Subject: Home machine for moving a stiff ankle

Hello,

We sell rehabilitation equipment from a catalogue to physiotherapy clinics and hire shops, who lend it to patients at home. We need an ankle CPM (continuous passive motion) machine. The patient lies or sits with the leg up while it swings the foot slowly, so the joint stays mobile after surgery. We expect to sell 2,000 a year.

It must take either leg and move the foot 40 degrees each way from square. Allow for feet up to 250 mm long and a 5 kg lower leg. It should push with at least 20 N m at every angle, the foot's weight included, never faster than 5 degrees a second, with at least 25 full cycles in half an hour. If the leg resists, it must turn back, at a limit the therapist sets between 5 and 20 N m.

The therapist sets each end of the swing in steps of 10 degrees or finer, and reads the angle from either side to about 5 degrees, even with the power off. The patient starts and stops it without reaching for the machine. Stopping must work even if the electronics fail. Some patients need the leg sloped, up to at least 25 degrees.

Hire shops store it in a space of 750 x 220 x 360 mm, cords aside, and one person carries it, so 8.5 kg at most. Whatever touches skin must come off for washing without tools. Moving gaps should keep the 25 mm for fingers of ISO 13854. It is used indoors, on 120 V, often from old two-slot outlets without earth, and will go through IEC 60601-1 testing.

Works cost should stay under 240 dollars. We have a general workshop for wood, metal and plastics, with the usual outside suppliers for castings, forgings, extrusions, mouldings, textiles, electronics and coating.

Regards,
Purchasing

---

### What the leg asks of the drive

The calf lies level and the foot stands up, so the sole swings from 50 to 130 degrees above level. Toes-down is the hard end. If all 5 kg bears on the sole 133 mm out from the axis, it takes 49 N x 0.133 m = 6.5 N m. The brief's 20 N m includes this. At about 3 degrees a second the output is only 20 x 0.052 = 1 W, so force and holding matter more than power.

### A push rod under the calf

A gearmotor on the ankle axis would push through one side of the cradle, take the place of an angle dial, and need a brake unless its gearing locks. A linear actuator fits in the empty space under the calf, pushes on the middle of the cradle, and its screw holds when the power goes. It is also a bought unit, which helps the cost.

The stroke sets the lever: 80 degrees of swing needs 2 x r x sin 40.
- A 50 mm stroke allows r = 39 mm, or 30 mm of lever at the ends, and 20 N m then needs 670 N.
- A 150 mm stroke allows 117 mm, but the lug's 11 mm eye would then touch the base, 127 mm below the axis.
- A 100 mm stroke allows 77.5 mm and uses 99.6 mm.

At 400 N this gives 31 N m in the middle and 400 x 0.0594 = 23.8 N m at the ends. At 4 mm/s the foot moves at 3.0 degrees a second, 3.9 at the ends, and a sweep takes 25 s. The actuator's clutch slips at 500 N, so the structure is sized for 500 x 0.0775 = 39 N m.

### Nothing across the ankle

A through shaft would cross the space where the ankle lies. Each cheek of the cradle therefore has its own 10 mm stub pin, running in a plain bush in an aluminium hub on a side plate. The rod's 500 N and up to 340 N at the nearer foot strap give about 420 N a side, or 4.2 MPa on a 10 x 10 mm bush. Two separate pivots must be put in line, so each side plate stands on an angle with two dowels, reamed from the hub's seat after welding.

The keels under the foot reach 102 mm below the axis at the toes-down end. With 25 mm left for a finger, the axis stands 127 mm above the slab.

### Keeping the footplate straight

39 N m at the toe edge is 147 N. On a bare 2 mm plate, 183 mm back at the toe-end ribs, that is 27 N m on 69 mm³: 390 MPa, above the yield of S355. Two 3 mm keels run under the plate to 38 mm from its edge, where the plate alone sees 81 MPa. They also form the fork for the rod. Four ribs tie keels to cheeks.

### Housing and base

A moulded housing of 249 x 135 x 102 mm needs a large tool that 2,000 a year repays slowly. Laser-cut steel, 1.5 mm round the top and 1 mm at the sides, needs none, so the cost aim decides for steel. Its front is cut open 110 mm wide, to keep its edges away from the actuator, and a bulkhead with a rubber shutter closes off the electrics.

For the slope, a second actuator would add cost and mass. Two 21 mm plywood slabs, hinged at the knee end, do it with a 6 mm wire prop that drops into one of three notches, for 15, 22 and 30 degrees. Shut, the prop lies in a track between the slabs. A magnet pulling 20 N holds the 1 kg lower slab when the machine is carried; about 6 N would do.

### What touches the leg

The calf saddle, of ABS, and the heel cup, of glass-filled nylon, are mouldings, since both are curved two ways or carry bosses. Their foam pads and the sole pad peel off hook-and-loop strips. The calf straps pull out of their rings, and the foot straps, with theirs sewn in, out of notches in the keels.

### Settings, stop and wiring

Four knobs on the far wall set the two ends, in steps of 5 degrees, the reversal torque from 5 to 25 N m and the leg's weight from 0 to 5 kg. A triangle, pointing up or down, tells the two ends' knobs apart. The motor draws 0.45 A idle and 0.9 A at 400 N, so its current measures the resistance. Each stub pin turns a pointer, so both dials read without power.

The hand switch has two keys and a red stop bar. The bar latches open the coil circuit of the motor's relay, whatever the controller does, and a broken cord opens it too.

With no earth at the outlet, the supply is a potted, double-insulated unit with its mains cord moulded in, and there is no mains joint in the machine. The actuator's lead has a slack loop at its tail, and no cable goes to the cradle.

### Making it at 2,000 a year

Most sheet parts are laser cut, many also bent, and the cradle's keels and ribs have tabs that locate them for welding. Slabs are routed from both faces, pins and hubs turned, prop and rings bent from wire. The strap anchors, 8,000 a year, justify a progressive die. The larger mouldings are drafted, and none needs slides; the saddle's cross holes are drilled instead.

### Assembly and service

The upper slab takes the prop, floor plate, electrics and actuator. The welded cradle gets its side plates on the bench and is lowered, its dowels entering the slab; then the rod is pinned. The housing comes down over the cords, which stay on the base. Only the knobs' lead joins the two, and it unplugs with the housing held 100 mm up. The lower slab follows, and the hand switch is closed last.

### Check against the brief

The side plates' guards, the 25 mm between the slabs, the slide for saddle and straps, the hand switch's sleeve, the units at the torque's and weight's knobs, the torque knob's finer detents, a check of the weight's knob, a shorter lever, a stronger actuator, a surer measure of the resistance and a second relay must be worked out before release; the model doesn't have them yet.

**Motion.** Either leg: met, the rests are symmetrical. 40 degrees each way: not shown, as it takes 99.6 mm of the 100 mm stroke, and each of the actuator's two pins has up to 0.6 mm of play. A slightly shorter lever must be worked out, and the real end points tested. Speed: met on paper, 3.9 degrees a second at most at the rated 4 mm/s; unloaded, to be tested. Cycles: about 31 in half an hour with 3 s pauses and a slow first cycle; met on paper, the firmware is still to be written and tested. Foot length: met, 279 mm from heel pad to plate end.

**Force.** The drive gives 23.8 N m at the ends, less about 2 for the cradle's weight, which leaves about 22. That isn't enough to show 20: a tenth more idle current, 0.045 A, takes 40 N or 2.4 N m of it at the 0.9 A cut-off. As 400 N is this actuator's rating, a stronger one with a higher cut-off must be worked out, and tested. But cycling down past 10 degrees toes-down I limit it to 7 N m for the sake of fingers, so 20 N m at every angle is missed there.

**Reversal from 5 to 20 N m.** The knob covers the range but runs on to 25 N m; detents of 1.5 instead of 2 would end it at 20, and must be put in. Cycling down past 10 degrees toes-down it turns back at 7 N m at most. A full 5 kg on the sole takes 6.5 N m and would trip the 5 N m setting by itself. The fourth knob therefore adds the leg's weight to the limit while the foot is lifted, 5 + 6.5 = 11.5 N m at the toes-down end, so that only what comes on top counts. Sloped 30 degrees, 5 kg bears only 0.5 N m in mid swing instead of 3.8, and the 3.3 N m between would get through; a tilt sensor on the control board therefore corrects what is added. The 5 N m setting still isn't shown to work: in mid swing it is 65 N, or 73 mA on top of 450 mA idle. An idle current a sixth higher, as with cold grease, would trip it by itself, and one a sixth lower would double the limit. A force sensor at the rod's pin, or a correction for the drift, must be worked out and tested with the firmware. Set too high, the weight's knob lets up to 6.5 N m more through; a way to check it in the slow first cycle is still to be worked out. With the heaviest leg the drive's 400 N caps what comes on top at 23.8 - 2 - 6.5 = 15.3 N m at the toes-down end, so 20 N m is reached there only with the weight counted in.

**Settings and reading.** Steps of 5 degrees: met. Ticks every 10 degrees can be read to half, for the cradle's angle, not the joint's. Bare ticks would not say which angle they stand for, so the dials have a broad zero tick and figures at 0, 20 and 40 degrees, and the knobs have figures at every second detent: met on paper. But only their figures tell the torque's knob from the weight's: N m and kg must still be engraved beside them. Whether therapists read them rightly is to be tested.

**Start and stop.** Both are on the hand switch, and the stop bar opens the relay without the controller. But if the relay's contact welds, only the controller can still stop the motor, so a second relay in series must be added. The cord's reach and the stop itself are to be tested.

**Slope.** Met, 30 degrees.

**Size.** Met with the foot parked toes-down: 670 x 193 x 324 mm.

**Mass.** The pieces add up to 7.4 kg. That meets 8.5, but the guards, the saddle's slide and whatever else is added must stay within 8.5 - 7.4 = 1.1 kg; to be weighed with them.

**Washing.** Met for all that the leg rests on or is strapped with. The hand switch stays on its cord and can only be wiped: missed there. It needs a pull-off silicone sleeve, to be tested over keys and stop bar.

**Finger gaps.** Missed in two places. Each cheek passes its side plate at 3.4 mm, and the V between their edges closes toes-down; the 7 N m allowed there in cycling is 88 N on a finger 80 mm out, besides the foot's weight, and a held key can press harder. Each side plate needs a guard that keeps fingers out of the V, its shape to be worked out; once a test finger finds no way in, beside the foot straps either, the 7 N m limit can go. And the slabs close to 6 mm apart when the base is folded by hand; the prop's release tab lets that be done from outside. That gap must be 25 mm, and whatever bridges it shielded from fingers; 324 + 19 = 343 mm still fits. At the heel cup the gap is met: a rim 20 mm above the axis would come to 15 mm from the rod toes-up, so the cup ends level with the axis, which leaves 25.7 mm.

**Outlet.** Met: 120 V, two blades, no earth needed.

**IEC 60601-1.** To be tested.

**Cost.** Not costed, so the 240 dollars aren't shown; parts, tools and labour must be priced before release. The bought actuator, steel housing and hand-set slope serve it.

**Weak spots.** An adult's ankle sits some 40 mm forward of the axis, so the calf straps must be left easy. Tight ones would strain the joint, so saddle and straps need a slide of at least 2 x 40 x sin 40 = 51 mm; how much more the largest feet take is to be measured. Moving the heel cup back by the 40 mm instead would bring it onto the rod's eye. The cup itself is estimated at 37 MPa when the clutch slips. ABS, at about 42, would leave too little, so it is moulded in glass-filled nylon, about 100 MPa when moist. It still needs a load test.

design.py (build123d, millimetres) builds the pieces and their assembly, and ends with product, the parts list, where each made piece names the folder of its shop programs. Its other words: bodies: what moves as one, the first standing still; joins: how the copies of a body hold; joints: a tree, each at 0 in the pose drawn; holds_by: the pair that keeps a setting, or hand, or load; flexible: thin and springy; stops: copies that meet at the end of a range; loops: pins that close a linkage; followers: pushed along until they touch; cables: drawn only; order: each copy with the way it comes from, and how far; show: about six seconds of the product at work; prop: only held or worked on; carries: the load of its use; yearly: how many are made in a year; spec: the ratings, loads, sizes and flows of such a product; drives: what moves each axis; tools: tool points with their payload. Part 1 of 4:

FILE: design.py
"""Ankle CPM trainer: a push rod under the calf swings a foot cradle 40 degrees each way."""
import functools
import math

from build123d import *


# ---------------------------------------------------------------- base
SLAB_L, SLAB_W, SLAB_T, SLAB_CORNER, SLAB_EDGE = 580, 140, 21, 6, 2
SLAB_GAP = 6
FOOT_D, FOOT_T = 25, 1  # anti-slip pads
FEET = [(x, y) for x in (25, 555) for y in (-55, 55)]
BUFFER_D = 12
BUFFERS = [(540, -28), (540, 28)]
LOWER_TOP = FOOT_T + SLAB_T
UPPER_Z = LOWER_TOP + SLAB_GAP
BASE_TOP = UPPER_Z + SLAB_T
STRIP_L, STRIP_PLAY, CUTTER_R = 27, 1, 2.5
HINGE_X, HINGE_Y, HINGE_Z = -6, 42, LOWER_TOP + SLAB_GAP / 2
HINGE_L, HINGE_LEAF, HINGE_T, HINGE_PIN, HINGE_KNUCKLES = 40, 26, 1.5, 3, 5
HINGE_HOLES = [(19, -12), (19, 12)]
HINGE_SCREWS = [(HINGE_X + x, side * HINGE_Y + y) for side in (-1, 1) for x, y in HINGE_HOLES]
PILOT_3, PILOT_35, PILOT_DEPTH = 2.1, 2.5, 16  # pilots for 3 and 3.5 mm screws in plywood

TILT_MAX, TILT_NOTCHES = 32, (31, 23, 16)  # the bar drops in at these angles, and the base settles a degree lower
PROP_D, PROP_L, PROP_W, PROP_R, PROP_END, PROP_X = 6, 200, 80, 9, 11, 300
EYE_T, EYE_BORE, EYE_W, EYE_L, EYE_Y, EYE_CURL = 2, 6.3, 18, 47, 23, 290
EYE_HOLES = (-38, -16)
RELEASE_X, RELEASE_Y0, RELEASE_Y1, RELEASE_W, RELEASE_T = 100, 35, 98, 20, 2  # lifts the prop from outside the slabs, on the far side
EYE_SCREWS = [(PROP_X + x, side * EYE_Y) for side in (-1, 1) for x in EYE_HOLES]
PROP_Z = UPPER_Z - EYE_T - EYE_BORE / 2
TRACK_X0, TRACK_X1, TRACK_W, TRACK_DEPTH, TRACK_CORNER = 320, 508, 94, 8, 6
NOTCH_W, NOTCH_L, NOTCH_DEPTH = 10, 88, 14
STOP_D, STOP_BORE, STOP_L, STOP_HOLE, STOP_WELL = 8, 4.3, 15, 8.2, 14  # the stop goes in from below
NOTCH_RAMP = NOTCH_DEPTH - TRACK_DEPTH  # 45 degrees on the knee side: lifting the base draws the bar out
BAR_Z = LOWER_TOP - TRACK_DEPTH + PROP_D / 2
KEEPER_W, KEEPER_T, KEEPER_END, KEEPER_SCREWS = 20, 2, 8, [(546, 0), (566, 0)]
MAGNET_X, MAGNET_D, MAGNET_H, MAGNET_GAP, MAGNET_SEAT = 528, 16, 5, 0.5, 16.4  # pulls 20 N on the keeper, and keeps the base shut when it is carried
MAGNET_Z = LOWER_TOP + KEEPER_T + MAGNET_GAP
MAGNET_SUNK = MAGNET_Z + MAGNET_H - UPPER_Z
LOWER_WELL, UPPER_WELLS = (32, 335, 112), [(30, 90, 112), (192, 250, 112), (374, 514, 84)]  # lightening pockets: from x, to x, width
HOLLOW, HOLLOW_DEPTH = (333, 367, 56), 3  # keeps 25 mm free under the actuator's cap
LOWER_WELL_DEPTH, WELL_DEPTH, WELL_CORNER = 17, 15, 12
BOLT_HOLE, SETTING_HOLE, NUT_WELL, NUT_WELL_DEPTH, WASHER_T = 5.5, 6, 16, 8, 1  # M5 through the upper slab, the nuts sunk

# ---------------------------------------------------------------- ankle
ANKLE_X, ANKLE_Z = 424, 176
SOLE_ANGLE, SWING = 50, 80  # toes down; the sole stands square to the calf in mid swing
SIDE_T, SIDE_X0, SIDE_X1, EAR_R = 2, 330, 495, 30
SIDE_STEP_Z, SIDE_STEP_R, SIDE_COVE_X, SIDE_COVE_R, SIDE_NOSE_Z, SIDE_NOSE_R = 124, 20, 369, 16, 92, 30
SIDE_SCREWS = [(346.5, 66.5), (346.5, 104.5)]
SIDE_Y = SLAB_W / 2 - SIDE_T
ANGLE_LEG, ANGLE_T, ANGLE_X0, ANGLE_L, ANGLE_END, ANGLE_BOLT = 20, 3, 368, 120, 12, 12
DOWEL_D, DOWEL_L, DOWEL_PITCH, DOWEL_SEAT, DOWEL_HOLE, DOWEL_DEPTH = 5, 14, 64, 4.97, 5.05, 12  # they put both pivots in line
HUB_D, HUB_T, HUB_SPIGOT, HUB_PCD, HUB_SCREWS, LEAD_IN = 44, 10, 20, 34, 3, 0.5
BUSH_BORE, BUSH_OD, BUSH_L, BUSH_FLANGE, BUSH_T = 10, 12, 10, 18, 1
PIVOT_PLAY, COLLAR_T, JOURNAL_D, JOURNAL_L = 0.4, 2, 9.95, 16.4
HUB_RECESS, HUB_RECESS_DEPTH, THRUST_D, THRUST_BORE, THRUST_T, THRUST_PLAY = 17, 3, 16, 10.2, 1, 0.3
CIRCLIP_GROOVE, CIRCLIP_SLOT, CIRCLIP_T, CIRCLIP_BACK, CIRCLIP_LUG, CIRCLIP_GAP = 9.6, 1.1, 1, 1.8, 3.3, 2.4  # DIN 471 10 x 1
SPINDLE_D, SPINDLE_L, SPINDLE_SEAT, SPINDLE_HOLE, SPINDLE_DRILL, SPINDLE_DRILLED = 3, 12, 6, 2.97, 2.8, 7

# the cradle: x runs along the sole toward the toes, z up the shin, from the ankle axis
YOKE_T, YOKE_BEND, YOKE_DEPTH, CHEEK_R, CHEEK_TOE = 2, 3, 108.5, 27, 91
CHEEK_NOSE_Z, CHEEK_NOSE_R, CHEEK_COVE_Z, CHEEK_COVE_R = -87, 10, -36, 6
YOKE_Y = SIDE_Y - BUSH_T - PIVOT_PLAY - COLLAR_T
THRUST_Y = SLAB_W / 2 + HUB_T + SIDE_T - HUB_RECESS_DEPTH
CIRCLIP_Y = THRUST_Y + THRUST_T + THRUST_PLAY
SOLE_Z, PLATE_T, PLATE_BEND, PLATE_W, PLATE_TOE, PLATE_CORNER, PLATE_TAPER = -86.5, 2, 3, 104, 263, 15, 15
PANEL_X, PANEL_W, PANEL_TOP, PANEL_CORNER = -29, 46, -31, 8  # heel panel
KEEL_T, FORK_W, KEEL_TOE, KEEL_NOSE, KEEL_HEEL_X, KEEL_HEEL_R, KEEL_NECK_Z, LUG_EYE = 3, 21, 225, 5, -34, 20, -48, 11
TAB_L, TAB_PLAY, WEB_TABS, PLATE_TABS = 20, 0.2, (0, 65), (20, 145)
STRAP_WAY_PLAY, STRAP_WAY_H = 1, 3  # notches in the keels, through which the foot straps are drawn
RIBS, RIB_T, RIB_Y, RIB_END = (-4, 80), 2, 38, 6
SOLE_PAD_W, SOLE_PAD_X0, SOLE_PAD_X1, SOLE_PAD_TOE, SOLE_PAD_T = 98, -15, 258, 42, 8

# ---------------------------------------------------------------- drive
ACT_RET, ACT_STROKE, ACT_PIN, ACT_LUG, ACT_ROD, ACT_TUBE = 230, 100, 6.4, 20, 20, 33
ACT_NOSE, ACT_CAP, ACT_CAP_L = 42, 36, 14  # drawn in, the rod still leaves 31 mm between the cap and the keels
ACT_MOTOR, ACT_OFF, ACT_CAN, ACT_GEAR, ACT_NUT, ACT_NUT_L = 38, 38, 58, 30, 27, 22
ACT_SPEED, ACT_LIMIT, ACT_SLIP = 4, 400, 500  # mm/s; newtons: the rating, which no setting passes, and where the actuator's clutch slips
LUG_R, ROD_SLOPE = 77.5, 9  # the lug stands square to the rod in mid swing
LUG_ANGLE = ROD_SLOPE - 90 - SWING / 2
CLEVIS_D, CLEVIS_HOLE, CLEVIS_HEAD, CLEVIS_HEAD_T, CLEVIS_TIP = 6, 6.2, 10, 2, 2.5
CLEVIS_GRIP = FORK_W + 2 * KEEL_T + 0.8
CLIP_GROOVE, CLIP_OD, CLIP_T, GROOVE_W = 5, 11, 0.7, 0.8  # DIN 6799 5
TAIL_T, TAIL_BEND, TAIL_W, TAIL_FOOT, TAIL_EYE, TAIL_BOLT_X, TAIL_BOLT_Y = 3, 3, 28, 30, 9, 9, 21
TAIL_FOOT_W, TAIL_FLARE = 32, 8  # the upright is narrower than the foot, so that the actuator's gearbox rocks clear of it
FLOOR_T, FLOOR_X0, FLOOR_W, FLOOR_CORNER = 1, 115, 128, 4
FLOOR_SCREWS = [(x, y) for x in (123, 315) for y in (-54, 54)]
WINDOWS, WINDOW_CORNER = [(139, 178, 86), (194, 226, 36), (220, 292, 100)], 4  # the tail brackets stand in the first
WALL_Y, WALL_X0, WALL_X1, WALL_H, RELIEF_W = 62, 188, 302, 56, 2
VENT_L, VENT_H = 80, 34  # a window in the supply's wall, through which its back is cooled
BULKHEAD_LEAN, BULKHEAD_L, TUBE_SLOT_W, TUBE_SLOT_L = 7, 96, 40, 51  # shuts off the electrics, square to the actuator's mean slope
SHUTTER_W, SHUTTER_L, SHUTTER_T, SHUTTER_BORE, SHUTTER_GAP = 52, 70, 3, 32.6, 1.6  # rides on the tube and keeps the slot covered
SHUTTER_Z = ACT_RET - ACT_NOSE - ACT_CAP_L - SHUTTER_T  # along the actuator, behind its cap
FLOOR_TOP = BASE_TOP + FLOOR_T

# ---------------------------------------------------------------- housing
HOUSING_X, HOUSING_L, HOUSING_H, HOUSING_SLOPE = 112, 249, 90.5, 3
HOUSING_T, HOUSING_WALL = 1.5, 1  # gauges of wrap and walls
HOUSING_PLAY = 0.5  # to each side plate; once the housing is down, a shim of the gauge that fits fills it
SHIM_X0, SHIM_X1, SHIM_RIM, SHIM_SLOT, SHIM_CORNER = 332, 354, 8, 7, 2
HOUSING_Y = SIDE_Y - HOUSING_PLAY
HOUSING_W = 2 * HOUSING_Y
REAR_R, FRONT_R, FRONT_LIFT = 20, 28, 2
FLANGE_L, FLANGE_CORNER, FLANGE_SCREW_X, FLANGE_PITCH = 22, 14, -10, 52
FLANGE_SCREWS = [(HOUSING_X + FLANGE_SCREW_X, k * FLANGE_PITCH) for k in (-1, 0, 1)]
PORTAL_W, PORTAL_ANGLE, PORTAL_CORNER = 110, 55, 6  # the front is open so far round its shoulder that no edge comes within 25 mm of what moves
CORD_Z, CORD_HEAD, CORD_HEAD_T = 57.5, 15, 4
CORD_NECK, CORD_BODY, CORD_TAIL, CORD_PLAY = 8, 12, 7, 0.2  # the bushings stand in the floor plate, and the housing slides down over their necks
MAINS_X, MAINS_D, COIL_X, COIL_D = 134, 5, 156, 3.8
CLINCH = {4: (5.4, 7.9, 2), 5: (6.4, 8.7, 2)}  # shank, body, height of the hardened clinch nuts

# ---------------------------------------------------------------- rests and straps
PAD_T, BINDING_T, SHELL_T, SKIRT_H, SKIRT_T, DRAFT = 5, 0.5, 3, 3.5, 2.5, 1  # the pads are nylon-faced foam, their edges bound with tape
TAPE_T, TAPE_W, TAPE_PLAY = 1.5, 16, 0.5  # the hook-and-loop strips on which the pads peel off for washing, both halves mated
CALF_TAPES, HEEL_TAPES = ((-22, 46), 80), ((-55, -20), 50)  # places along the rest, and length across it
SOLE_TAPE_X, SOLE_TAPE_Y, SOLE_TAPE_L, SOLE_TAPE_W = 122, 24, 200, 25
SOLE_PAD_Z = SOLE_Z + TAPE_T
SHELL_UNDER = PAD_T + SHELL_T
SKIRT_UNDER = SHELL_UNDER + SKIRT_H
CALF_X, CALF_Z = 229, 168.5
CALF = dict(x0=-82, x1=90, width=120, corners=(26, 34), radius=97, flares=(-36, 60), flare_r=90)
HEEL_X, HEEL_RIM = -16, 13.5
HEEL = dict(x0=-84, x1=0, width=72, corners=(8, 14), radius=50)  # it ends level with the ankle axis, which keeps 25 mm free to the rod
HEEL_SCREWS, HEEL_BOSS, HEEL_WELL, HEEL_LIMITER = (-68, -42), 13, 8.4, 5
HEEL_RIBS, HEEL_RIB_T, HEEL_RIB_FOOT, HEEL_ROOT_R = (-74, -36), 2, 40, 1.5  # cross ribs, on which the cup stands on the heel panel
LIMITER_D, LIMITER_BORE, M4_WASHER_T = 6, 4.3, 0.8  # steel sleeves take the screws' pull off the plastic
SADDLE_T, SADDLE_W, SADDLE_L, SADDLE_PIN_H, SADDLE_EAR = 2, 60, 30, 8.5, 7  # the bracket under the saddle
CALF_LUG_T, CALF_LUG_W, CALF_LUG_R = 2.5, 40, 5.5
CALF_STRAPS, CALF_STRAP_W, WEB_T, WEB_GAP = (191, 295), 40, 1.5, 0.1
CALF_ARCH_Y, CALF_ARCH_Z, CALF_ARCH_R, CALF_LAP = 10, 196, 57.5, 98
HOOK_T, CALF_FAR_LAP = 1, 25  # the hook tabs' tape; degrees above level at which the far tail ends
PINCH_UP, PINCH_R = 7, 3  # the far tail is pressed shut close above its ring
CALF_HOOK, CALF_FAR_HOOK, FOOT_HOOK = (155, 57), (10, 53), (45, 135)  # degrees round the arch; the closing tabs run 60 mm past their straps' ends
FOOT_STRAPS, FOOT_STRAP_W = (114.5, 175.5), 35
FOOT_ARCH_NEAR, FOOT_ARCH_FAR, FOOT_LAP = (-12, -70, 44), (5, -68, 42), 78  # y, z, radius; degrees
FOOT_RING_Y, FOOT_RING_Z, FOOT_RING_LEAN = 56.5, -73, 20
STRAP_END_Y = 18  # the foot strap runs round under the plate, and its lap behind the ring is box-stitched
RING_D, RING_PLAY, RING_H, RING_R, RING_GAP = 3, 2, 19, 4.5, 0.2
ANCHOR_T, ANCHOR_W, ANCHOR_TIP, ANCHOR_H, ANCHOR_Z, ANCHOR_CURL_R, ANCHOR_CURL, ANCHOR_NECK = 1.2, 42, 9.5, 23, 130.5, 2.5, 270, 4
RIVET_D, RIVET_HOLE = 4, 4.1
RING_Y = HOUSING_Y + ANCHOR_T + ANCHOR_CURL_R
RING_Z = ANCHOR_Z + ANCHOR_H + ANCHOR_CURL_R - RING_D / 2 - 0.75  # it hangs by its corners

# ---------------------------------------------------------------- dial; z from the case's back
DIAL_D, CASE_H = 60, 11
CASE_FLOOR, CASE_BORE, FACE_Z, FACE_SEAT = 2, 50, 5.5, 53.2
BEZEL_Z, BEZEL_BORE, BEZEL_PRESS, BEZEL_LIP, BEZEL_OPEN, BEZEL_EDGE = 7, 57, 0.1, 1.5, 52, 1
PRY_D, PRY_DEPTH, PRY_LAND = 8, 1, 0.1  # a notch for a blade under the bezel, facing down
FACE_D, FACE_T, FACE_HOLE, LENS_D, LENS_T = 53, 1.5, 7, 56.6, 2
TICK_R0, TICK_R1, TICK_W, TICK_DEPTH, TICK_STEP, SCALE_RING = 18.5, 21.5, 0.75, 0.3, 10, 12
FIGURE_H, FIGURE_W, FIGURE_PITCH, FIGURE_R = 3, 0.5, 2.6, 23.9  # block figures, engraved like the ticks
FIGURE_BARS = [(0, 2, 0), (1, 1, 90), (1, -1, 90), (0, -2, 0), (-1, -1, 90), (-1, 1, 90), (0, 0, 0)]  # clockwise from the top, then the middle; in quarters of the height
DIGITS = {"-": "6", "0": "012345", "1": "12", "2": "01346", "3": "01236", "4": "1256", "5": "02356", "7": "012", "9": "012356"}  # the bars of each
POINTER_L, POINTER_HUB, POINTER_ROOT, POINTER_TIP, POINTER_T, POINTER_Z = 19, 11, 5, 1.5, 1.4, 7.8
ARROW_X, ARROW_R = 13, 2.4
SLEEVE_D, SLEEVE_L, POINTER_CAP, POINTER_BORE = 5.4, 3, 2.4, 3.1

# ---------------------------------------------------------------- electrics
PSU_L, PSU_W, PSU_H, PSU_BODY, PSU_EAR, PSU_X, PSU_Z = 109, 52, 33.5, 85, 4, 245, 79
PSU_HOLES, PSU_GLAND, PSU_SPACER, M3_HOLE = [(-49, -19), (49, 19)], 8, 3, 3.4
LEAD_D, MOTOR_LEAD_D, SETTING_LEAD_D = 4, 5, 3
P_CLIP_W, P_CLIP_T, P_CLIP_HOLE, P_CLIP_SCREW, P_CLIP_GAP = 10, 1.2, 4.4, 8, 0.2
MAINS_CLIPS, LEAD_CLIPS = [(MAINS_X, -40, 180), (MAINS_X, 28, 180)], [(184, -48, -90), (312, 0, 180)]  # x and y of the cord, and the way to the screw
PCB_T, BOARD_L, BOARD_W, BOARD_X, BOARD_Y, STANDOFF_D, STANDOFF_H = 1.6, 96, 40, 256, -42, 4.2, 8
BOARD_HOLES = [(x, y) for x in (-43.5, 43.5) for y in (-15.5, 15.5)]
POWER_AT, MOTOR_AT, SWITCH_AT, KNOB_LEAD_AT = (38, 0), (-2, 13), (-30, -6), (-44, 0)
VH = (7.9, 8.5, 9.4, 16.5)  # JST VH, 2 poles: length, width, height, height with the plug
VH_PITCH, VH_ROW, VH_HOLE = 3.96, 0.55, 1.7
XH = (14.9, 5.8, 7, 9.8)  # JST XH, 5 poles
PH = (11.9, 4.5, 6, 8)  # JST PH, 5 poles
ZH = (10.5, 3.5, 4.5, 6)  # JST ZH, 6 poles; the four kinds of plug differ in pitch, so none fits another's socket

# ---------------------------------------------------------------- the patient's settings, on the far wall
SETTINGS_AT, SCALE_W, SCALE_H, SCALE_CORNER = (152, 86), 74, 66, 6
SETTINGS = {"down end": ((-18, 16), 10), "up end": ((18, 16), 6), "torque": ((-18, -16), 2), "weight": ((18, -16), 0)}  # each knob's place, seen from outside, and the detent that it stands in
DETENTS, DETENT_STEP, MARK_R0, MARK_R1 = 11, 30, 9, 12.5
SCALES, SCALE_R = [(-10, 10), (-10, 10), (5, 4), (0, 1)], 15.5  # each knob's first figure and the step to the next, two detents on
KNOBS = [place for place, _ in SETTINGS.values()]
MARKS = [90 + DETENT_STEP * ((DETENTS - 1) / 2 - k) for k in range(DETENTS)]  # clockwise
KNOB_BOARD_W, KNOB_BOARD_H, KNOB_SOCKET_AT = 50, 52, (0, 13)
POT_W, POT_L, POT_FRONT, POT_BUSH, POT_BUSH_L, POT_PITCH, POT_HOLE, POT_NUT, POT_NUT_H = 9.5, 10.6, 10, 7, 5, 0.75, 7.3, 10, 2  # 9 mm potentiometer, bush M7 x 0.75
POT_SHAFT, POT_SHAFT_L, POT_FLAT, POT_FLAT_L, POT_LUGS, POT_LUG_HOLE = 6, 15, 4.5, 7, 9.6, 1.8
POT_PANEL = POT_FRONT + HOUSING_WALL + FACE_T  # the scale plate's face, from the board's
KNOB_D, KNOB_H, KNOB_LIFT, KNOB_HOLLOW, KNOB_HOLLOW_H, KNOB_FLUTES = 15, 14, 0.8, 12.4, 2.5, 18

# ---------------------------------------------------------------- hand switch and plug
HAND_AT, HAND_TURN = (417, -143), -20
HAND_L, HAND_W, HAND_H, HAND_EDGE, HAND_WALL, HAND_DRAFT = 94, 44, 19, 4, 2.4, 2
HAND_SPLIT = HAND_H / 2
LIP_T, LIP_H, LIP_PLAY, ROOT_R = 1.1, 1.5, 0.1, 0.8
OVERLAY_T, OVERLAY_RIM, OVERLAY_PLAY = 0.5, 5, 0.2
BUTTONS, BUTTON_D, BUTTON_HOLE, BUTTON_H = (8, 31), 7, 7.6, 5.7
GUARD_D, GUARD_H = 9.6, 2  # a rim round each cap and level with it, so that a flat weight presses no key
BUTTON_FLANGE, BUTTON_FLANGE_T, BUTTON_RECESS, BUTTON_BORE, BUTTON_SOCKET = 10, 1.2, 0.5, 4, 3.1  # the flange keeps the cap under the shell
HAND_BOSSES, HAND_SEAT, BASE_BOSS, TOP_BOSS, BOSS_PILOT = (-22, 19.5), 2.6, 7.6, 4.8, 1.75
KEYPAD_X0, KEYPAD_X1, KEYPAD_W, KEYPAD_TAB, KEYPAD_CORNER = -28, 38, 24, 34, 1.5
STOP_BAR_X, STOP_BAR_L, STOP_BAR_H, STOP_BAR_PROUD, STOP_BAR_PLAY = -5, 30, 10, 5, 0.3  # the red stop bar in the far flank, under the fingers that hold the switch
STOP_BAR_DEPTH, STOP_BAR_WALL, STOP_BAR_RIM, STOP_BAR_EDGE, STOP_BAR_SOCKET, LATCH_GRIP = 9, 1.2, 1, 1.6, 3, 0.04
LATCH_W, LATCH_L, LATCH_H, LATCH_STEM, LATCH_TRAVEL, LATCH_GAP, LATCH_PITCH, LATCH_ROWS = 7, 11, 5, 2.6, 2.5, 0.5, 2.5, 3.2  # its latching switch, under the board
STOP_BAR_Y = HAND_W / 2 + STOP_BAR_PROUD - STOP_BAR_DEPTH  # its back
KEYPAD_TAB_Y = STOP_BAR_Y - LATCH_TRAVEL  # a blow on the bar ends on the board's edge
LATCH_Y = KEYPAD_TAB_Y - LATCH_GAP - LATCH_L / 2
RELIEF_D, RELIEF_NECK, RELIEF_L, RELIEF_NOSE, RELIEF_STEP = 7, 5, 11, 8, 0.5
TACT_W, TACT_H, TACT_BODY, TACT_STEM, TACT_RIM, TACT_SQ, TACT_TRAVEL = 6, 7.3, 3.5, 3.5, 4.3, 2.4, 0.25
PLUG_AT, PLUG_TURN, PLUG_W, PLUG_H, PLUG_L = (211, -173), -18, 28, 17, 22
BLADE_PITCH, BLADE_W, BLADE_T, BLADE_L = 12.7, 6.35, 1.5, 16  # NEMA 1-15P

ON = (Align.CENTER, Align.CENTER, Align.MIN)
UNDER = (Align.CENTER, Align.CENTER, Align.MAX)


# ================================================================ geometry
def polar(r, angle, about=(0, 0)):
    return about[0] + r * math.cos(math.radians(angle)), about[1] + r * math.sin(math.radians(angle))


def runs(wheels):
    """The straights of a line that is led round wheels (x, y, r): r > 0 turns left, r < 0 right, 0 is a point."""
    out = []
    for (x0, y0, r0), (x1, y1, r1) in zip(wheels, wheels[1:]):
        way = math.degrees(math.atan2(y1 - y0, x1 - x0) - math.asin((r1 - r0) / math.hypot(x1 - x0, y1 - y0)))
        out.append((polar(r0, way - 90, (x0, y0)), polar(r1, way - 90, (x1, y1)), way))
    return out


def turn(way0, way1, r):
    """How far the line turns on a wheel."""
    return (way1 - way0) % 360 if r > 0 else -((way0 - way1) % 360)


def leave(wheel, way, length):
    """The point that a line reaches which leaves the wheel in that direction."""
    return (*polar(length, way, polar(wheel[2], way - 90, wheel)), 0)


def edges_round(wheels, side=0.0):
    """Lines and arcs round the wheels, shifted to the right by side."""
    straights, out = runs(wheels), []
    for k, (a, b, way) in enumerate(straights):
        out.append(Edge.make_line(polar(side, way - 90, a), polar(side, way - 90, b)))
        wheel, next_way = wheels[k + 1], straights[(k + 1) % len(straights)][2]
        if wheel[2]:
            swept = turn(way, next_way, wheel[2])
            out.append(Edge.make_three_point_arc(*(polar(wheel[2] + side, way - 90 + f * swept, wheel) for f in (0, 0.5, 1))))
    return out


def outline(wheels):
    """A plate's outline, anticlockwise round its corner radii."""
    return Face(Wire(edges_round([*wheels, wheels[0]])))


def band(wheels, t):
    """The section of a bent sheet or strap of thickness t; the wheels give its middle line."""
    right, left = edges_round(wheels, t / 2), edges_round(wheels, -t / 2)
    return Face(Wire([*right, Edge.make_line(right[-1] @ 1, left[-1] @ 1), *left, Edge.make_line(left[0] @ 0, right[0] @ 0)]))


def bar_x(tilt):
    """Where the prop's bar lies in its track."""
    along, up = polar(PROP_Z - HINGE_Z, tilt + 90, polar(PROP_X - HINGE_X, tilt, (HINGE_X, HINGE_Z)))
    return along + math.sqrt(PROP_L ** 2 - (up - BAR_Z) ** 2)


def housing_top(x):
    return BASE_TOP + HOUSING_H + (x - HOUSING_X) * math.tan(math.radians(HOUSING_SLOPE))


STOP_X = bar_x(TILT_MAX) - (PROP_D + STOP_D) / 2
NOTCHES = [round(bar_x(tilt)) for tilt in TILT_NOTCHES]
LUG = polar(LUG_R, LUG_ANGLE, (ANKLE_X, ANKLE_Z))
TAIL = polar(-ACT_RET, ROD_SLOPE, LUG)
KEEL_LUG = polar(LUG_R, LUG_ANGLE - SOLE_ANGLE)
KEEL_Y = FORK_W / 2 + KEEL_T / 2
ANGLE_BOLTS = [(x, s * (SIDE_Y - ANGLE_BOLT)) for s in (-1, 1) for x in (ANGLE_X0 + ANGLE_END, ANGLE_X0 + ANGLE_L - ANGLE_END)]
TAIL_BOLTS = [(TAIL[0] + k * TAIL_BOLT_X, s * (FORK_W / 2 + TAIL_BOLT_Y)) for s in (-1, 1) for k in (-1, 1)]
BASE_BOLTS = TAIL_BOLTS + ANGLE_BOLTS
DOWELS = [(ANGLE_X0 + (ANGLE_L + k * DOWEL_PITCH) / 2, s * (SIDE_Y - ANGLE_BOLT)) for s in (-1, 1) for k in (-1, 1)]
CLIP_SCREWS = [polar(d / 2 + P_CLIP_SCREW, way, (x, y)) for clips, d in ((MAINS_CLIPS, MAINS_D), (LEAD_CLIPS, LEAD_D)) for x, y, way in clips]
HUB_HOLES = [polar(HUB_PCD / 2, 90 + 360 * k / HUB_SCREWS) for k in range(HUB_SCREWS)]
STANDOFFS = [(BOARD_X + x, BOARD_Y + y) for x, y in BOARD_HOLES]
SADDLE_PIN = polar(SADDLE_PIN_H, 90 + HOUSING_SLOPE, (CALF_X, housing_top(CALF_X)))
CALF_PIN = (SADDLE_PIN[0] - CALF_X, SADDLE_PIN[1] - CALF_Z)
FOLD_R = RING_D / 2 + WEB_T / 2 + WEB_GAP / 2
PLATE_UNDER = SOLE_Z - PLATE_T
TICKS = range(0, 360, TICK_STEP)


# ================================================================ base
def slab_outline():
    with BuildSketch() as plan:
        with Locations((SLAB_L / 2, 0)):
            RectangleRounded(SLAB_L, SLAB_W, SLAB_CORNER)
    return plan.sketch


def pocket_outline(x0, x1, width, corner):
    with BuildSketch() as plan:
        with Locations(((x0 + x1) / 2, 0)):
            RectangleRounded(x1 - x0, width, corner)
    return plan.sketch


def notch_outline():
    with BuildSketch() as plan:
        with Locations(*[(x, 0) for x in NOTCHES]):
            SlotOverall(NOTCH_L, NOTCH_W, rotation=90)
    return plan.sketch


def notch_ramp():
    """What a 90 degree cutter takes along a notch's knee side; z from the notch's floor."""
    with BuildPart() as ramp:
        with BuildSketch(Plane.XZ):
            Polygon((0, 0), (NOTCH_RAMP, NOTCH_RAMP), (-NOTCH_RAMP, NOTCH_RAMP), align=None)
        extrude(amount=(NOTCH_L - NOTCH_W) / 2, both=True)
        with GridLocations(0, NOTCH_L - NOTCH_W, 1, 2):
            Cone(0, NOTCH_RAMP, NOTCH_RAMP, align=ON)
    return ramp.part


def make_lower_slab():
    ramp = notch_ramp()
    with BuildPart() as slab:
        extrude(slab_outline(), SLAB_T)
        fillet(slab.edges().group_by(Axis.Z)[-1], SLAB_EDGE)
        extrude(Pos(0, 0, SLAB_T) * pocket_outline(*LOWER_WELL, WELL_CORNER), -LOWER_WELL_DEPTH, mode=Mode.SUBTRACT)
        extrude(Pos(0, 0, SLAB_T) * pocket_outline(TRACK_X0, TRACK_X1, TRACK_W, TRACK_CORNER), -TRACK_DEPTH, mode=Mode.SUBTRACT)
        extrude(Pos(0, 0, SLAB_T) * notch_outline(), -NOTCH_DEPTH, mode=Mode.SUBTRACT)
        with Locations(*[(x - NOTCH_W / 2, 0, SLAB_T - NOTCH_DEPTH) for x in NOTCHES]):
            add(ramp, mode=Mode.SUBTRACT)
        with Locations(*[(x, y, SLAB_T) for x, y in HINGE_SCREWS]):
            Hole(PILOT_3 / 2, PILOT_DEPTH)
        with Locations(*[(x, y, SLAB_T) for x, y in KEEPER_SCREWS]):
            Hole(PILOT_35 / 2, PILOT_DEPTH)
        with Locations((STOP_X, 0)):
            Hole(STOP_HOLE / 2)
            Cylinder(STOP_WELL / 2, SLAB_T - STOP_L, align=ON, mode=Mode.SUBTRACT)
    return slab.part


def make_upper_slab():
    with BuildPart() as slab:
        extrude(slab_outline(), SLAB_T)
        fillet(slab.edges().group_by(Axis.Z)[-1], SLAB_EDGE)
        for well in UPPER_WELLS:
            extrude(pocket_outline(*well, WELL_CORNER), WELL_DEPTH, mode=Mode.SUBTRACT)
        with Locations(*BASE_BOLTS):
            Hole(BOLT_HOLE / 2)
            Cylinder(NUT_WELL / 2, NUT_WELL_DEPTH, align=ON, mode=Mode.SUBTRACT)
        extrude(Pos(0, 0, SLAB_T) * pocket_outline(*HOLLOW, WELL_CORNER), -HOLLOW_DEPTH, mode=Mode.SUBTRACT)
        with Locations(*[(x, y, SLAB_T) for x, y in FLANGE_SCREWS + FLOOR_SCREWS + CLIP_SCREWS]):
            Hole(PILOT_35 / 2, PILOT_DEPTH)
        with Locations(*[(x, y, SLAB_T) for x, y in DOWELS]):
            Hole(DOWEL_HOLE / 2, DOWEL_DEPTH)
        with Locations((MAGNET_X, 0)):
            Cylinder(MAGNET_SEAT / 2, MAGNET_SUNK, align=ON, mode=Mode.SUBTRACT)
        with Locations(*HINGE_SCREWS, (MAGNET_X, 0)):
            Cylinder(PILOT_3 / 2, PILOT_DEPTH, align=ON, mode=Mode.SUBTRACT)
        with Locations(*EYE_SCREWS):
            Cylinder(PILOT_35 / 2, PILOT_DEPTH, align=ON, mode=Mode.SUBTRACT)
    return slab.part


def strip_outline():
    with BuildSketch() as plan:
        Rectangle(STRIP_L, SLAB_W, align=(Align.MIN, Align.CENTER))
        fillet(plan.vertices().group_by(Axis.X)[0], SLAB_CORNER)
        with Locations((0, -HINGE_Y), (0, HINGE_Y)):
            RectangleRounded(2 * (HINGE_X + HINGE_LEAF + STRIP_PLAY), HINGE_L + 2 * STRIP_PLAY, CUTTER_R, mode=Mode.SUBTRACT)
    return plan.sketch


def make_hinge_strip():
    with BuildPart() as strip:
        extrude(strip_outline(), SLAB_GAP)
    return strip.part


def bent_wire(wheels, d):
    path = Wire(edges_round(wheels))
    with BuildPart() as wire:
        with BuildSketch(Plane(path @ 0, z_dir=path % 0)):
            Circle(d / 2)
        sweep(path=path)
    return wire.part


PROP_PATH = [(0, -PROP_END, 0), (PROP_R, PROP_R - PROP_W / 2, PROP_R), (PROP_L - PROP_R, PROP_R - PROP_W / 2, PROP_R),
             (PROP_L - PROP_R, PROP_W / 2 - PROP_R, PROP_R), (PROP_R, PROP_W / 2 - PROP_R, PROP_R), (0, PROP_END, 0)]


def make_prop():
    # hard-drawn rod, as are the rings
    return bent_wire(PROP_PATH, PROP_D)


def release_outline():
    with BuildSketch() as plan:
        Rectangle(RELEASE_W, RELEASE_Y1 - RELEASE_Y0, align=(Align.CENTER, Align.MIN))
        fillet(plan.vertices().group_by(Axis.Y)[-1], 0.4 * RELEASE_W)
    return plan.sketch


def make_prop_release():
    with BuildPart() as tab:
        extrude(release_outline(), RELEASE_T)
    return tab.part


EYE_WHEEL = (0, 0, -(EYE_BORE + EYE_T) / 2)
EYE_PATH = [(-EYE_L, -EYE_WHEEL[2], 0), EYE_WHEEL, leave(EYE_WHEEL, -EYE_CURL, 0.1)]


def make_prop_eye():
    with BuildPart() as eye:
        extrude(Plane.XZ * band(EYE_PATH, EYE_T), EYE_W / 2, both=True)
        with Locations(*[(x, 0) for x in EYE_HOLES]):
            Hole(4 / 2)
    return eye.part


def keeper_outline():
    with BuildSketch() as plan:
        add(pocket_outline(STOP_X - KEEPER_END, KEEPER_SCREWS[-1][0] + KEEPER_END, KEEPER_W, 4))
        with Locations(*KEEPER_SCREWS):
            Circle(4 / 2, mode=Mode.SUBTRACT)
        with Locations((STOP_X, 0)):
            Circle(CLINCH[4][0] / 2, mode=Mode.SUBTRACT)
    return plan.sketch


def make_prop_keeper():
    with BuildPart() as keeper:
        extrude(keeper_outline(), KEEPER_T)
    return keeper.part


# ================================================================ frame
WALL_PATH = [(0, FLOOR_T / 2, 0), (WALL_Y - 2 * FLOOR_T, 2 * FLOOR_T, 1.5 * FLOOR_T), (WALL_Y - FLOOR_T / 2, WALL_H, 0)]
WALL_ROOT = WALL_Y - 2 * FLOOR_T
WALL_HOLES = [(PSU_X + x, PSU_Z + z - BASE_TOP) for x, z in PSU_HOLES]
VENT_AT = (PSU_X, PSU_Z - BASE_TOP)
BULKHEAD_MID = polar(SHUTTER_Z - SHUTTER_GAP - FLOOR_T / 2, BULKHEAD_LEAN, (TAIL[0], TAIL[1] - BASE_TOP))  # the slot's middle
BULKHEAD_ROOT = BULKHEAD_MID[0] + (BULKHEAD_MID[1] - 2 * FLOOR_T) * math.tan(math.radians(BULKHEAD_LEAN)) - 1.5 * FLOOR_T / math.cos(math.radians(BULKHEAD_LEAN))
BULKHEAD_WHEEL = (BULKHEAD_ROOT, 2 * FLOOR_T, 1.5 * FLOOR_T)
BULKHEAD_PATH = [(0, FLOOR_T / 2, 0), BULKHEAD_WHEEL, leave(BULKHEAD_WHEEL, 90 + BULKHEAD_LEAN, BULKHEAD_L)]


def floor_outline():
    """The flat part of the floor plate, up to the roots of the supply's wall and the bulkhead."""
    with BuildSketch() as plan:
        with Locations((FLOOR_X0, 0)):
            Rectangle(BULKHEAD_ROOT - FLOOR_X0, FLOOR_W, align=(Align.MIN, Align.CENTER))
        fillet(plan.vertices().group_by(Axis.X)[0], FLOOR_CORNER)
        with Locations((MAINS_X, -HOUSING_Y), (COIL_X, -HOUSING_Y)):
            Rectangle(CORD_BODY + 2 * CORD_PLAY, 2 * (CORD_TAIL + CORD_PLAY), mode=Mode.SUBTRACT)
        for window in WINDOWS:
            add(pocket_outline(*window, WINDOW_CORNER), mode=Mode.SUBTRACT)
        with Locations((WALL_X0, WALL_ROOT)):
            Rectangle(WALL_X1 - WALL_X0, FLOOR_W, align=Align.MIN, mode=Mode.SUBTRACT)
        with Locations((WALL_X0 - RELIEF_W / 2, WALL_Y), (WALL_X1 + RELIEF_W / 2, WALL_Y)):
            SlotOverall(2 * (WALL_Y - WALL_ROOT + RELIEF_W + 1), RELIEF_W, rotation=90, mode=Mode.SUBTRACT)
        for places, d in ((FLOOR_SCREWS + CLIP_SCREWS, 4), (STANDOFFS, STANDOFF_D)):
            with Locations(*places):
                Circle(d / 2, mode=Mode.SUBTRACT)
    return plan.sketch


def make_floor_plate():
    with BuildPart() as bulkhead:
        extrude(Plane.XZ * band([(BULKHEAD_ROOT - 1, FLOOR_T / 2, 0), *BULKHEAD_PATH[1:]], FLOOR_T), FLOOR_W / 2, both=True)
        fillet(bulkhead.edges().filter_by(lambda edge: edge.length < 2 * FLOOR_T).group_by(Axis.Z)[-1], FLOOR_CORNER)
        with BuildSketch(Plane(Pos(BULKHEAD_MID[0], 0, BULKHEAD_MID[1]) * Rot(0, 90 - BULKHEAD_LEAN, 0))):
            SlotOverall(TUBE_SLOT_L, TUBE_SLOT_W)
        extrude(amount=FLOOR_T, both=True, mode=Mode.SUBTRACT)
    with BuildPart() as plate:
        extrude(floor_outline(), FLOOR_T)
        extrude(Plane.YZ.offset(WALL_X0) * band([(WALL_ROOT - 1, FLOOR_T / 2, 0), *WALL_PATH[1:]], FLOOR_T), WALL_X1 - WALL_X0, dir=(1, 0, 0))
        fillet(plate.edges().filter_by(Axis.Y).group_by(Axis.Z)[-1], FLOOR_CORNER)
        with Locations(*[Location((x, WALL_Y, z), (90, 0, 0)) for x, z in WALL_HOLES]):
            Cylinder(M3_HOLE / 2, 4 * FLOOR_T, mode=Mode.SUBTRACT)
        with BuildSketch(Plane.XZ.offset(-WALL_Y)):
            with Locations(VENT_AT):
                RectangleRounded(VENT_L, VENT_H, WINDOW_CORNER)
        extrude(amount=FLOOR_T, mode=Mode.SUBTRACT)
        add(bulkhead.part)
    return plate.part


def shutter_outline():
    with BuildSketch() as plan:
        SlotOverall(SHUTTER_L, SHUTTER_W)
        Circle(SHUTTER_BORE / 2, mode=Mode.SUBTRACT)
    return plan.sketch


def make_shutter():
    # stretched over the actuator's cap, and shut in between the cap and the bulkhead
    with BuildPart() as shutter:
        extrude(shutter_outline(), SHUTTER_T)
    return shutter.part


TAIL_H = TAIL[1] - BASE_TOP
TAIL_SHOULDER = TAIL_T + TAIL_BEND + 1
TAIL_PATH = [(TAIL_FOOT, TAIL_T / 2, 0), (TAIL_T + TAIL_BEND, TAIL_T + TAIL_BEND, -TAIL_BEND - TAIL_T / 2), (TAIL_T / 2, TAIL_H + TAIL_EYE, 0)]


def tail_outline(root):
    """The bracket seen along its pin, from root upward."""
    return outline([(-TAIL_W / 2, root, 0), (TAIL_W / 2, root, 0), (TAIL_W / 2, TAIL_SHOULDER, 0), (0, TAIL_H, TAIL_EYE), (-TAIL_W / 2, TAIL_SHOULDER, 0)])


def tail_foot_outline():
    """The foot's plan, which widens from the bend to its bolts."""
    half = [(TAIL_W / 2, TAIL_SHOULDER, 0), (TAIL_FOOT_W / 2, TAIL_SHOULDER + TAIL_FLARE, 0), (TAIL_FOOT_W / 2, TAIL_FOOT, 0)]
    return outline(half + [(-x, y, r) for x, y, r in half[::-1]])


def make_tail_bracket():
    with BuildPart() as bracket:
        extrude(Plane.YZ * band(TAIL_PATH, TAIL_T), TAIL_W / 2, both=True)
        extrude(Plane.XZ * tail_outline(0), TAIL_FOOT, both=True, mode=Mode.INTERSECT)
        extrude(tail_foot_outline(), TAIL_T)
        with Locations(Location((0, 0, TAIL_H), (90, 0, 0))):
            Hole(CLEVIS_HOLE / 2)
        with Locations((-TAIL_BOLT_X, TAIL_BOLT_Y), (TAIL_BOLT_X, TAIL_BOLT_Y)):
            Hole(BOLT_HOLE / 2)
    return bracket.part


def turned(profile):
    """A body of revolution about z from its half section (r, z)."""
    with BuildPart() as body:
        with BuildSketch(Plane.XZ):
            Polygon(*profile, align=None)
        revolve(axis=Axis.Z)
    return body.part


CLEVIS_L = CLEVIS_GRIP + GROOVE_W + CLEVIS_TIP


def make_clevis_pin():
    with BuildPart() as pin:
        Cylinder(CLEVIS_HEAD / 2, CLEVIS_HEAD_T, align=UNDER)
        Cylinder(CLEVIS_D / 2, CLEVIS_L, align=ON)
        chamfer(pin.edges().group_by(Axis.Z)[-1], LEAD_IN)
        with BuildSketch(Plane.XY.offset(CLEVIS_GRIP)):
            Circle(CLEVIS_D)
            Circle(CLIP_GROOVE / 2, mode=Mode.SUBTRACT)
        extrude(amount=GROOVE_W, mode=Mode.SUBTRACT)
    return pin.part


def side_outline():
    """About the ankle axis."""
    wheels = [(SIDE_X0, BASE_TOP, 0), (SIDE_X1, BASE_TOP, 0), (SIDE_X1 - SIDE_NOSE_R, SIDE_NOSE_Z, SIDE_NOSE_R), (ANKLE_X, ANKLE_Z, EAR_R),
              (SIDE_COVE_X, SIDE_STEP_Z + SIDE_COVE_R, -SIDE_COVE_R), (SIDE_X0 + SIDE_STEP_R, SIDE_STEP_Z - SIDE_STEP_R, SIDE_STEP_R)]
    with BuildSketch() as plan:
        add(outline([(x - ANKLE_X, z - ANKLE_Z, r) for x, z, r in wheels]))
        with Locations(*[(x - ANKLE_X, z - ANKLE_Z) for x, z in SIDE_SCREWS]):
            Circle(SETTING_HOLE / 2, mode=Mode.SUBTRACT)
        with Locations(*HUB_HOLES):
            Circle(CLINCH[4][0] / 2, mode=Mode.SUBTRACT)
    return plan.sketch


def make_side_plate():
    with BuildPart() as plate:
        extrude(side_outline(), SIDE_T)
        Hole(HUB_SPIGOT / 2)  # reamed
    return plate.part


def make_foot_angle():
    with BuildPart() as angle:
        with BuildSketch(Plane.YZ):
            Rectangle(ANGLE_LEG, ANGLE_T, align=Align.MIN)
            Rectangle(ANGLE_T, ANGLE_LEG, align=Align.MIN)
        extrude(amount=ANGLE_L / 2, both=True)
        with Locations(*[(s * (ANGLE_L / 2 - ANGLE_END), ANGLE_BOLT) for s in (-1, 1)]):
            Hole(SETTING_HOLE / 2)
        with Locations(*[(s * DOWEL_PITCH / 2, ANGLE_BOLT) for s in (-1, 1)]):
            Hole(DOWEL_SEAT / 2)  # reamed after welding, in a jig that takes the hub's seat
    return angle.part


HUB_FIT = HUB_SPIGOT - 0.06


def make_pivot_hub():
    with BuildPart() as hub:
        Cylinder(HUB_D / 2, HUB_T, align=ON)
        with Locations((0, 0, HUB_T / 2)):
            Cylinder(HUB_FIT / 2, HUB_T + 2 * SIDE_T)  # pilots for the side plate and the dial
        Hole(BUSH_OD / 2)  # H7, for the bush
        ends = hub.edges().group_by(Axis.Z)
        chamfer(ends[0] + ends[-1], LEAD_IN)
        with Locations((0, 0, HUB_T + SIDE_T)):
            Hole(HUB_RECESS / 2, HUB_RECESS_DEPTH)  # for the thrust washer and the circlip
        with Locations(*HUB_HOLES):
            Hole(4.5 / 2)
    return hub.part


# ================================================================ cradle
YOKE_ROOT = YOKE_T + YOKE_BEND - YOKE_DEPTH
YOKE_WHEEL = YOKE_Y - YOKE_T - YOKE_BEND
CHEEK_PATH = [(0, YOKE_T / 2 - YOKE_DEPTH, 0), (YOKE_WHEEL, YOKE_ROOT, YOKE_BEND + YOKE_T / 2), (YOKE_Y - YOKE_T / 2, CHEEK_R, 0)]
WEB_TOP = YOKE_T - YOKE_DEPTH


def cheek_outline(root):
    return outline([(-CHEEK_R, root, 0), (CHEEK_TOE, root, 0), (CHEEK_TOE - CHEEK_NOSE_R, CHEEK_NOSE_Z, CHEEK_NOSE_R),
                    (CHEEK_R + CHEEK_COVE_R, CHEEK_COVE_Z, -CHEEK_COVE_R), (0, 0, CHEEK_R)])


def tab_slots(places):
    with BuildSketch() as slots:
        with Locations(*[(x, s * KEEL_Y) for x in places for s in (-1, 1)]):
            Rectangle(TAB_L + TAB_PLAY, KEEL_T + TAB_PLAY)
    return slots.sketch


def web_cutouts():
    with BuildSketch() as plan:
        add(tab_slots(WEB_TABS))
        with Locations(*[(x, s * RIB_Y) for x in RIBS for s in (-1, 1)]):
            Rectangle(RIB_T + TAB_PLAY, TAB_L + TAB_PLAY)
    return plan.sketch


def make_far_cheek():
    # the two cheeks' feet meet in the middle and are welded to a yoke
    with BuildPart() as cheek:
        extrude(Plane.YZ * band(CHEEK_PATH, YOKE_T), CHEEK_TOE, both=True)
        extrude(Plane.XZ * cheek_outline(-YOKE_DEPTH), YOKE_Y, both=True, mode=Mode.INTERSECT)
        extrude(web_cutouts(), -YOKE_DEPTH, mode=Mode.SUBTRACT)
        with Locations(Rot(90, 0, 0)):
            Hole(BUSH_BORE / 2)  # reamed in line
    return cheek.part


def make_near_cheek():
    with BuildPart() as cheek:
        add(mirror(make_far_cheek(), Plane.XZ, mode=Mode.PRIVATE))
    return cheek.part


def keel_outline():
    back, cove = PANEL_X - PLATE_T, PLATE_T + PLATE_BEND - 1
    with BuildSketch() as plan:
        add(outline([(KEEL_HEEL_X, WEB_TOP + KEEL_HEEL_R, KEEL_HEEL_R), (CHEEK_TOE, WEB_TOP, 0), (KEEL_TOE, PLATE_UNDER - KEEL_NOSE, 0), (KEEL_TOE, PLATE_UNDER, 0),
                     (back + cove, PLATE_UNDER + cove, -cove), (back, KEEL_NECK_Z, 0), (*KEEL_LUG, LUG_EYE)]))
        with Locations(*[(x, WEB_TOP) for x in WEB_TABS], *[(x, PLATE_UNDER) for x in PLATE_TABS]):
            Rectangle(TAB_L, 2 * PLATE_T)
        with Locations(*[(x, PLATE_UNDER) for x in FOOT_STRAPS]):
            RectangleRounded(FOOT_STRAP_W + 2 * STRAP_WAY_PLAY, 2 * STRAP_WAY_H, KEEL_T / 2, mode=Mode.SUBTRACT)
    return plan.sketch


def make_keel():
    with BuildPart() as keel:
        extrude(keel_outline(), KEEL_T)
        with Locations(KEEL_LUG):
            Hole(CLEVIS_HOLE / 2)
    return keel.part

def rib_outline():
    """From the keel to the cheek: under the pivot, and at the yoke's toe end."""
    root, end = KEEL_Y + KEEL_T / 2, YOKE_Y - YOKE_T
    with BuildSketch() as plan:
        Polygon((root, WEB_TOP), (end - YOKE_BEND, WEB_TOP), (end, WEB_TOP + YOKE_BEND), (end, PLATE_UNDER - RIB_END), (RIB_Y, PLATE_UNDER), (root, PLATE_UNDER), align=None)
        with Locations((RIB_Y, WEB_TOP)):
            Rectangle(TAB_L, 2 * YOKE_T)
    return plan.sketch


def make_rib():
    with BuildPart() as rib:
        extrude(rib_outline(), RIB_T)
    return rib.part


PLATE_ROOT = PANEL_X + PLATE_BEND
PLATE_PATH = [(PLATE_TOE, SOLE_Z - PLATE_T / 2, 0), (PLATE_ROOT, SOLE_Z + PLATE_BEND, -PLATE_BEND - PLATE_T / 2), (PANEL_X - PLATE_T / 2, PANEL_TOP, 0)]


def plate_outline(heel):
    """The footplate's plan, from heel to the toe edge."""
    half = [(heel, PANEL_W / 2, 0), (PLATE_ROOT + PLATE_T, PANEL_W / 2, 0), (PLATE_TAPER, PLATE_W / 2 - PLATE_CORNER, PLATE_CORNER), (PLATE_TOE - PLATE_CORNER, PLATE_W / 2 - PLATE_CORNER, PLATE_CORNER)]
    return outline([(x, -y, r) for x, y, r in half] + half[::-1])


def make_footplate():
    with BuildPart() as plate:
        extrude(Plane.XZ * band(PLATE_PATH, PLATE_T), PLATE_W / 2, both=True)
        extrude(plate_outline(PANEL_X - PLATE_T), -YOKE_DEPTH, mode=Mode.INTERSECT)
        fillet(plate.edges().filter_by(Axis.X).group_by(Axis.Z)[-1], PANEL_CORNER)
        extrude(tab_slots(PLATE_TABS), -YOKE_DEPTH, mode=Mode.SUBTRACT)
        with Locations(*[Location((PANEL_X, 0, z), (0, 90, 0)) for z in HEEL_SCREWS]):
            Hole(CLINCH[4][0] / 2, PLATE_T)
    return plate.part


def make_pivot_pin():
    # both stubs are welded into the cheeks with 309L filler while one jig holds the journals in line and at their distance, then ground flush
    with BuildPart() as pin:
        Cylinder(JOURNAL_D / 2, YOKE_T, align=UNDER)
        Cylinder(BUSH_FLANGE / 2, COLLAR_T, align=ON)
        Cylinder(JOURNAL_D / 2, COLLAR_T + JOURNAL_L, align=ON)
        chamfer(pin.edges().group_by(Axis.Z)[-1], LEAD_IN)
        with BuildSketch(Plane.XY.offset(CIRCLIP_Y - YOKE_Y)):
            Circle(JOURNAL_D)
            Circle(CIRCLIP_GROOVE / 2, mode=Mode.SUBTRACT)
        extrude(amount=CIRCLIP_SLOT, mode=Mode.SUBTRACT)
        with Locations((0, 0, COLLAR_T + JOURNAL_L)):
            Hole(SPINDLE_DRILL / 2, SPINDLE_DRILLED)
            Hole(SPINDLE_HOLE / 2, SPINDLE_SEAT)  # reamed, for the dial's spindle
    return pin.part


# ================================================================ housing
def housing_wheel(x, r):
    slope = math.radians(HOUSING_SLOPE)
    return x, HOUSING_H + x * math.tan(slope) - r / math.cos(slope), r


REAR_WHEEL, FRONT_WHEEL = housing_wheel(REAR_R, REAR_R), housing_wheel(HOUSING_L - FRONT_R, FRONT_R)
WRAP_PATH = [(-FLANGE_L, HOUSING_T / 2, 0), (-HOUSING_T, 2 * HOUSING_T, 1.5 * HOUSING_T),
             *[(x, z, HOUSING_T / 2 - r) for x, z, r in (REAR_WHEEL, FRONT_WHEEL)], (HOUSING_L - HOUSING_T / 2, FRONT_LIFT, 0)]


def make_housing_wrap():
    with BuildPart() as wrap:
        extrude(Plane.XZ * band(WRAP_PATH, HOUSING_T), HOUSING_W / 2, both=True)
        fillet(wrap.edges().filter_by(Axis.Z).group_by(Axis.X)[0], FLANGE_CORNER)
        with Locations(*[(x - HOUSING_X, y) for x, y in FLANGE_SCREWS]):
            Hole(4 / 2)
        with BuildSketch(Plane(Pos(FRONT_WHEEL[0], 0, FRONT_WHEEL[1]) * Rot(0, 90 - PORTAL_ANGLE, 0))):
            RectangleRounded(2 * FRONT_R, PORTAL_W, PORTAL_CORNER, align=(Align.MIN, Align.CENTER))
        extrude(amount=2 * FRONT_R, mode=Mode.SUBTRACT)
        with Locations((HOUSING_L, 0, 0)):
            Box(FRONT_R, PORTAL_W, FRONT_WHEEL[1], align=ON, mode=Mode.SUBTRACT)
    return wrap.part


def wall_outline(entries=(), knobs=()):
    with BuildSketch() as plan:
        add(outline([(HOUSING_T, 0, 0), (HOUSING_L - HOUSING_T, 0, 0), *[(x, z, r - HOUSING_T) for x, z, r in (FRONT_WHEEL, REAR_WHEEL)]]))
        with Locations(*[(x - HOUSING_X, z - BASE_TOP) for x, z in SIDE_SCREWS]):
            Circle(CLINCH[5][0] / 2, mode=Mode.SUBTRACT)
        with Locations(*[(x - HOUSING_X, ANCHOR_Z - BASE_TOP) for x in CALF_STRAPS]):
            Circle(RIVET_HOLE / 2, mode=Mode.SUBTRACT)
        for x in entries:
            with Locations((x - HOUSING_X, 0)):
                SlotCenterToCenter(2 * (CORD_Z - BASE_TOP), CORD_NECK + 2 * CORD_PLAY, rotation=90, mode=Mode.SUBTRACT)
        for x, y in knobs:
            with Locations((SETTINGS_AT[0] - x - HOUSING_X, SETTINGS_AT[1] + y - BASE_TOP)):
                Circle(POT_HOLE / 2, mode=Mode.SUBTRACT)
    return plan.sketch


def shim_outline():
    """Its slots open toward the toes, so it slides in over the started screws."""
    (x, low), (_, high) = SIDE_SCREWS
    with BuildSketch() as plan:
        with Locations(((SHIM_X0 + SHIM_X1) / 2, (low + high) / 2)):
            RectangleRounded(SHIM_X1 - SHIM_X0, high - low + 2 * SHIM_RIM, SHIM_CORNER)
        with Locations((SHIM_X1, low), (SHIM_X1, high)):
            SlotCenterToCenter(2 * (SHIM_X1 - x), SHIM_SLOT, mode=Mode.SUBTRACT)
    return plan.sketch


def make_wall_shim():
    with BuildPart() as shim:
        extrude(shim_outline(), HOUSING_PLAY)
    return shim.part


def make_near_wall():
    with BuildPart() as wall:
        extrude(wall_outline((MAINS_X, COIL_X)), HOUSING_WALL)
    return wall.part


def make_far_wall():
    with BuildPart() as wall:
        extrude(wall_outline(knobs=KNOBS), HOUSING_WALL)
    return wall.part


SADDLE_WHEEL = SADDLE_W / 2 - 2 * SADDLE_T
SADDLE_PATH = [((SADDLE_T - SADDLE_W) / 2, SADDLE_PIN_H + SADDLE_EAR, 0), (-SADDLE_WHEEL, 2 * SADDLE_T, 1.5 * SADDLE_T),
               (SADDLE_WHEEL, 2 * SADDLE_T, 1.5 * SADDLE_T), ((SADDLE_W - SADDLE_T) / 2, SADDLE_PIN_H + SADDLE_EAR, 0)]


def make_saddle_bracket():
    with BuildPart() as bracket:
        extrude(Plane.YZ * band(SADDLE_PATH, SADDLE_T), SADDLE_L / 2, both=True)
        fillet(bracket.edges().filter_by(Axis.Y).group_by(Axis.Z)[-1], SADDLE_EAR / 2)
        with Locations(Location((0, 0, SADDLE_PIN_H), (90, 0, 0))):
            Hole(CLINCH[4][0] / 2)
    return bracket.part


# ================================================================ calf saddle, heel cup and pads
def limb(rest, depth):
    """The room of the leg in a rest, grown by depth; the pad's face lies on z = 0 in its middle."""
    x0, x1 = rest.get("flares", (rest["x0"] - 40, rest["x1"] + 40))
    with BuildSketch(Plane.YZ) as section:
        with Locations((0, rest["radius"])):
            Circle(rest["radius"] + depth)
    with BuildPart() as leg:
        extrude(Pos(x0, 0, 0) * section.sketch, x1 - x0)
        for x, way in zip(rest.get("flares", ()), (-1, 1)):
            revolve((Pos(x, 0, 0) * section.sketch).faces(), Axis((x, 0, -rest["flare_r"]), (0, way, 0)), 80)
    return leg.part


def rest_wheels(rest):
    (a, b), half = rest["corners"], rest["width"] / 2
    return [(rest["x0"] + a, a - half, a), (rest["x1"] - b, b - half, b), (rest["x1"] - b, half - b, b), (rest["x0"] + a, half - a, a)]


def inside(wheels, by):
    return [(x, y, r - by) for x, y, r in wheels]


def rest_plan(rest, inset=0.0, draft=DRAFT, low=-45, high=25):
    """The rest's outline as a drafted prism."""
    with BuildPart() as prism:
        extrude(Pos(0, 0, low) * outline(inside(rest_wheels(rest), inset + low * math.tan(math.radians(draft)))), high - low, taper=draft)
    return prism.part


def layer(rest, prism, top, under):
    with BuildPart() as sheet:
        add(prism)
        add(limb(rest, under), mode=Mode.INTERSECT)
        add(limb(rest, top), mode=Mode.SUBTRACT)
    return sheet.part


def pad_plan(rest):
    return rest_plan(rest, BINDING_T, 0)


def binding_path(wheels):
    """Round a pad's edge; the ends meet in the middle of the far side."""
    *wheels, last = inside(wheels, BINDING_T / 2)
    x, y = (wheels[-1][0] + last[0]) / 2, last[1] + last[2]
    return [(x - WEB_GAP, y, 0), last, *wheels, (x + WEB_GAP, y, 0)]


def binding(rest):
    with BuildPart() as tape:
        extrude(band(binding_path(rest_wheels(rest)), BINDING_T), rest["radius"] / 2, both=True)
    return layer(rest, tape.part, 0, PAD_T)
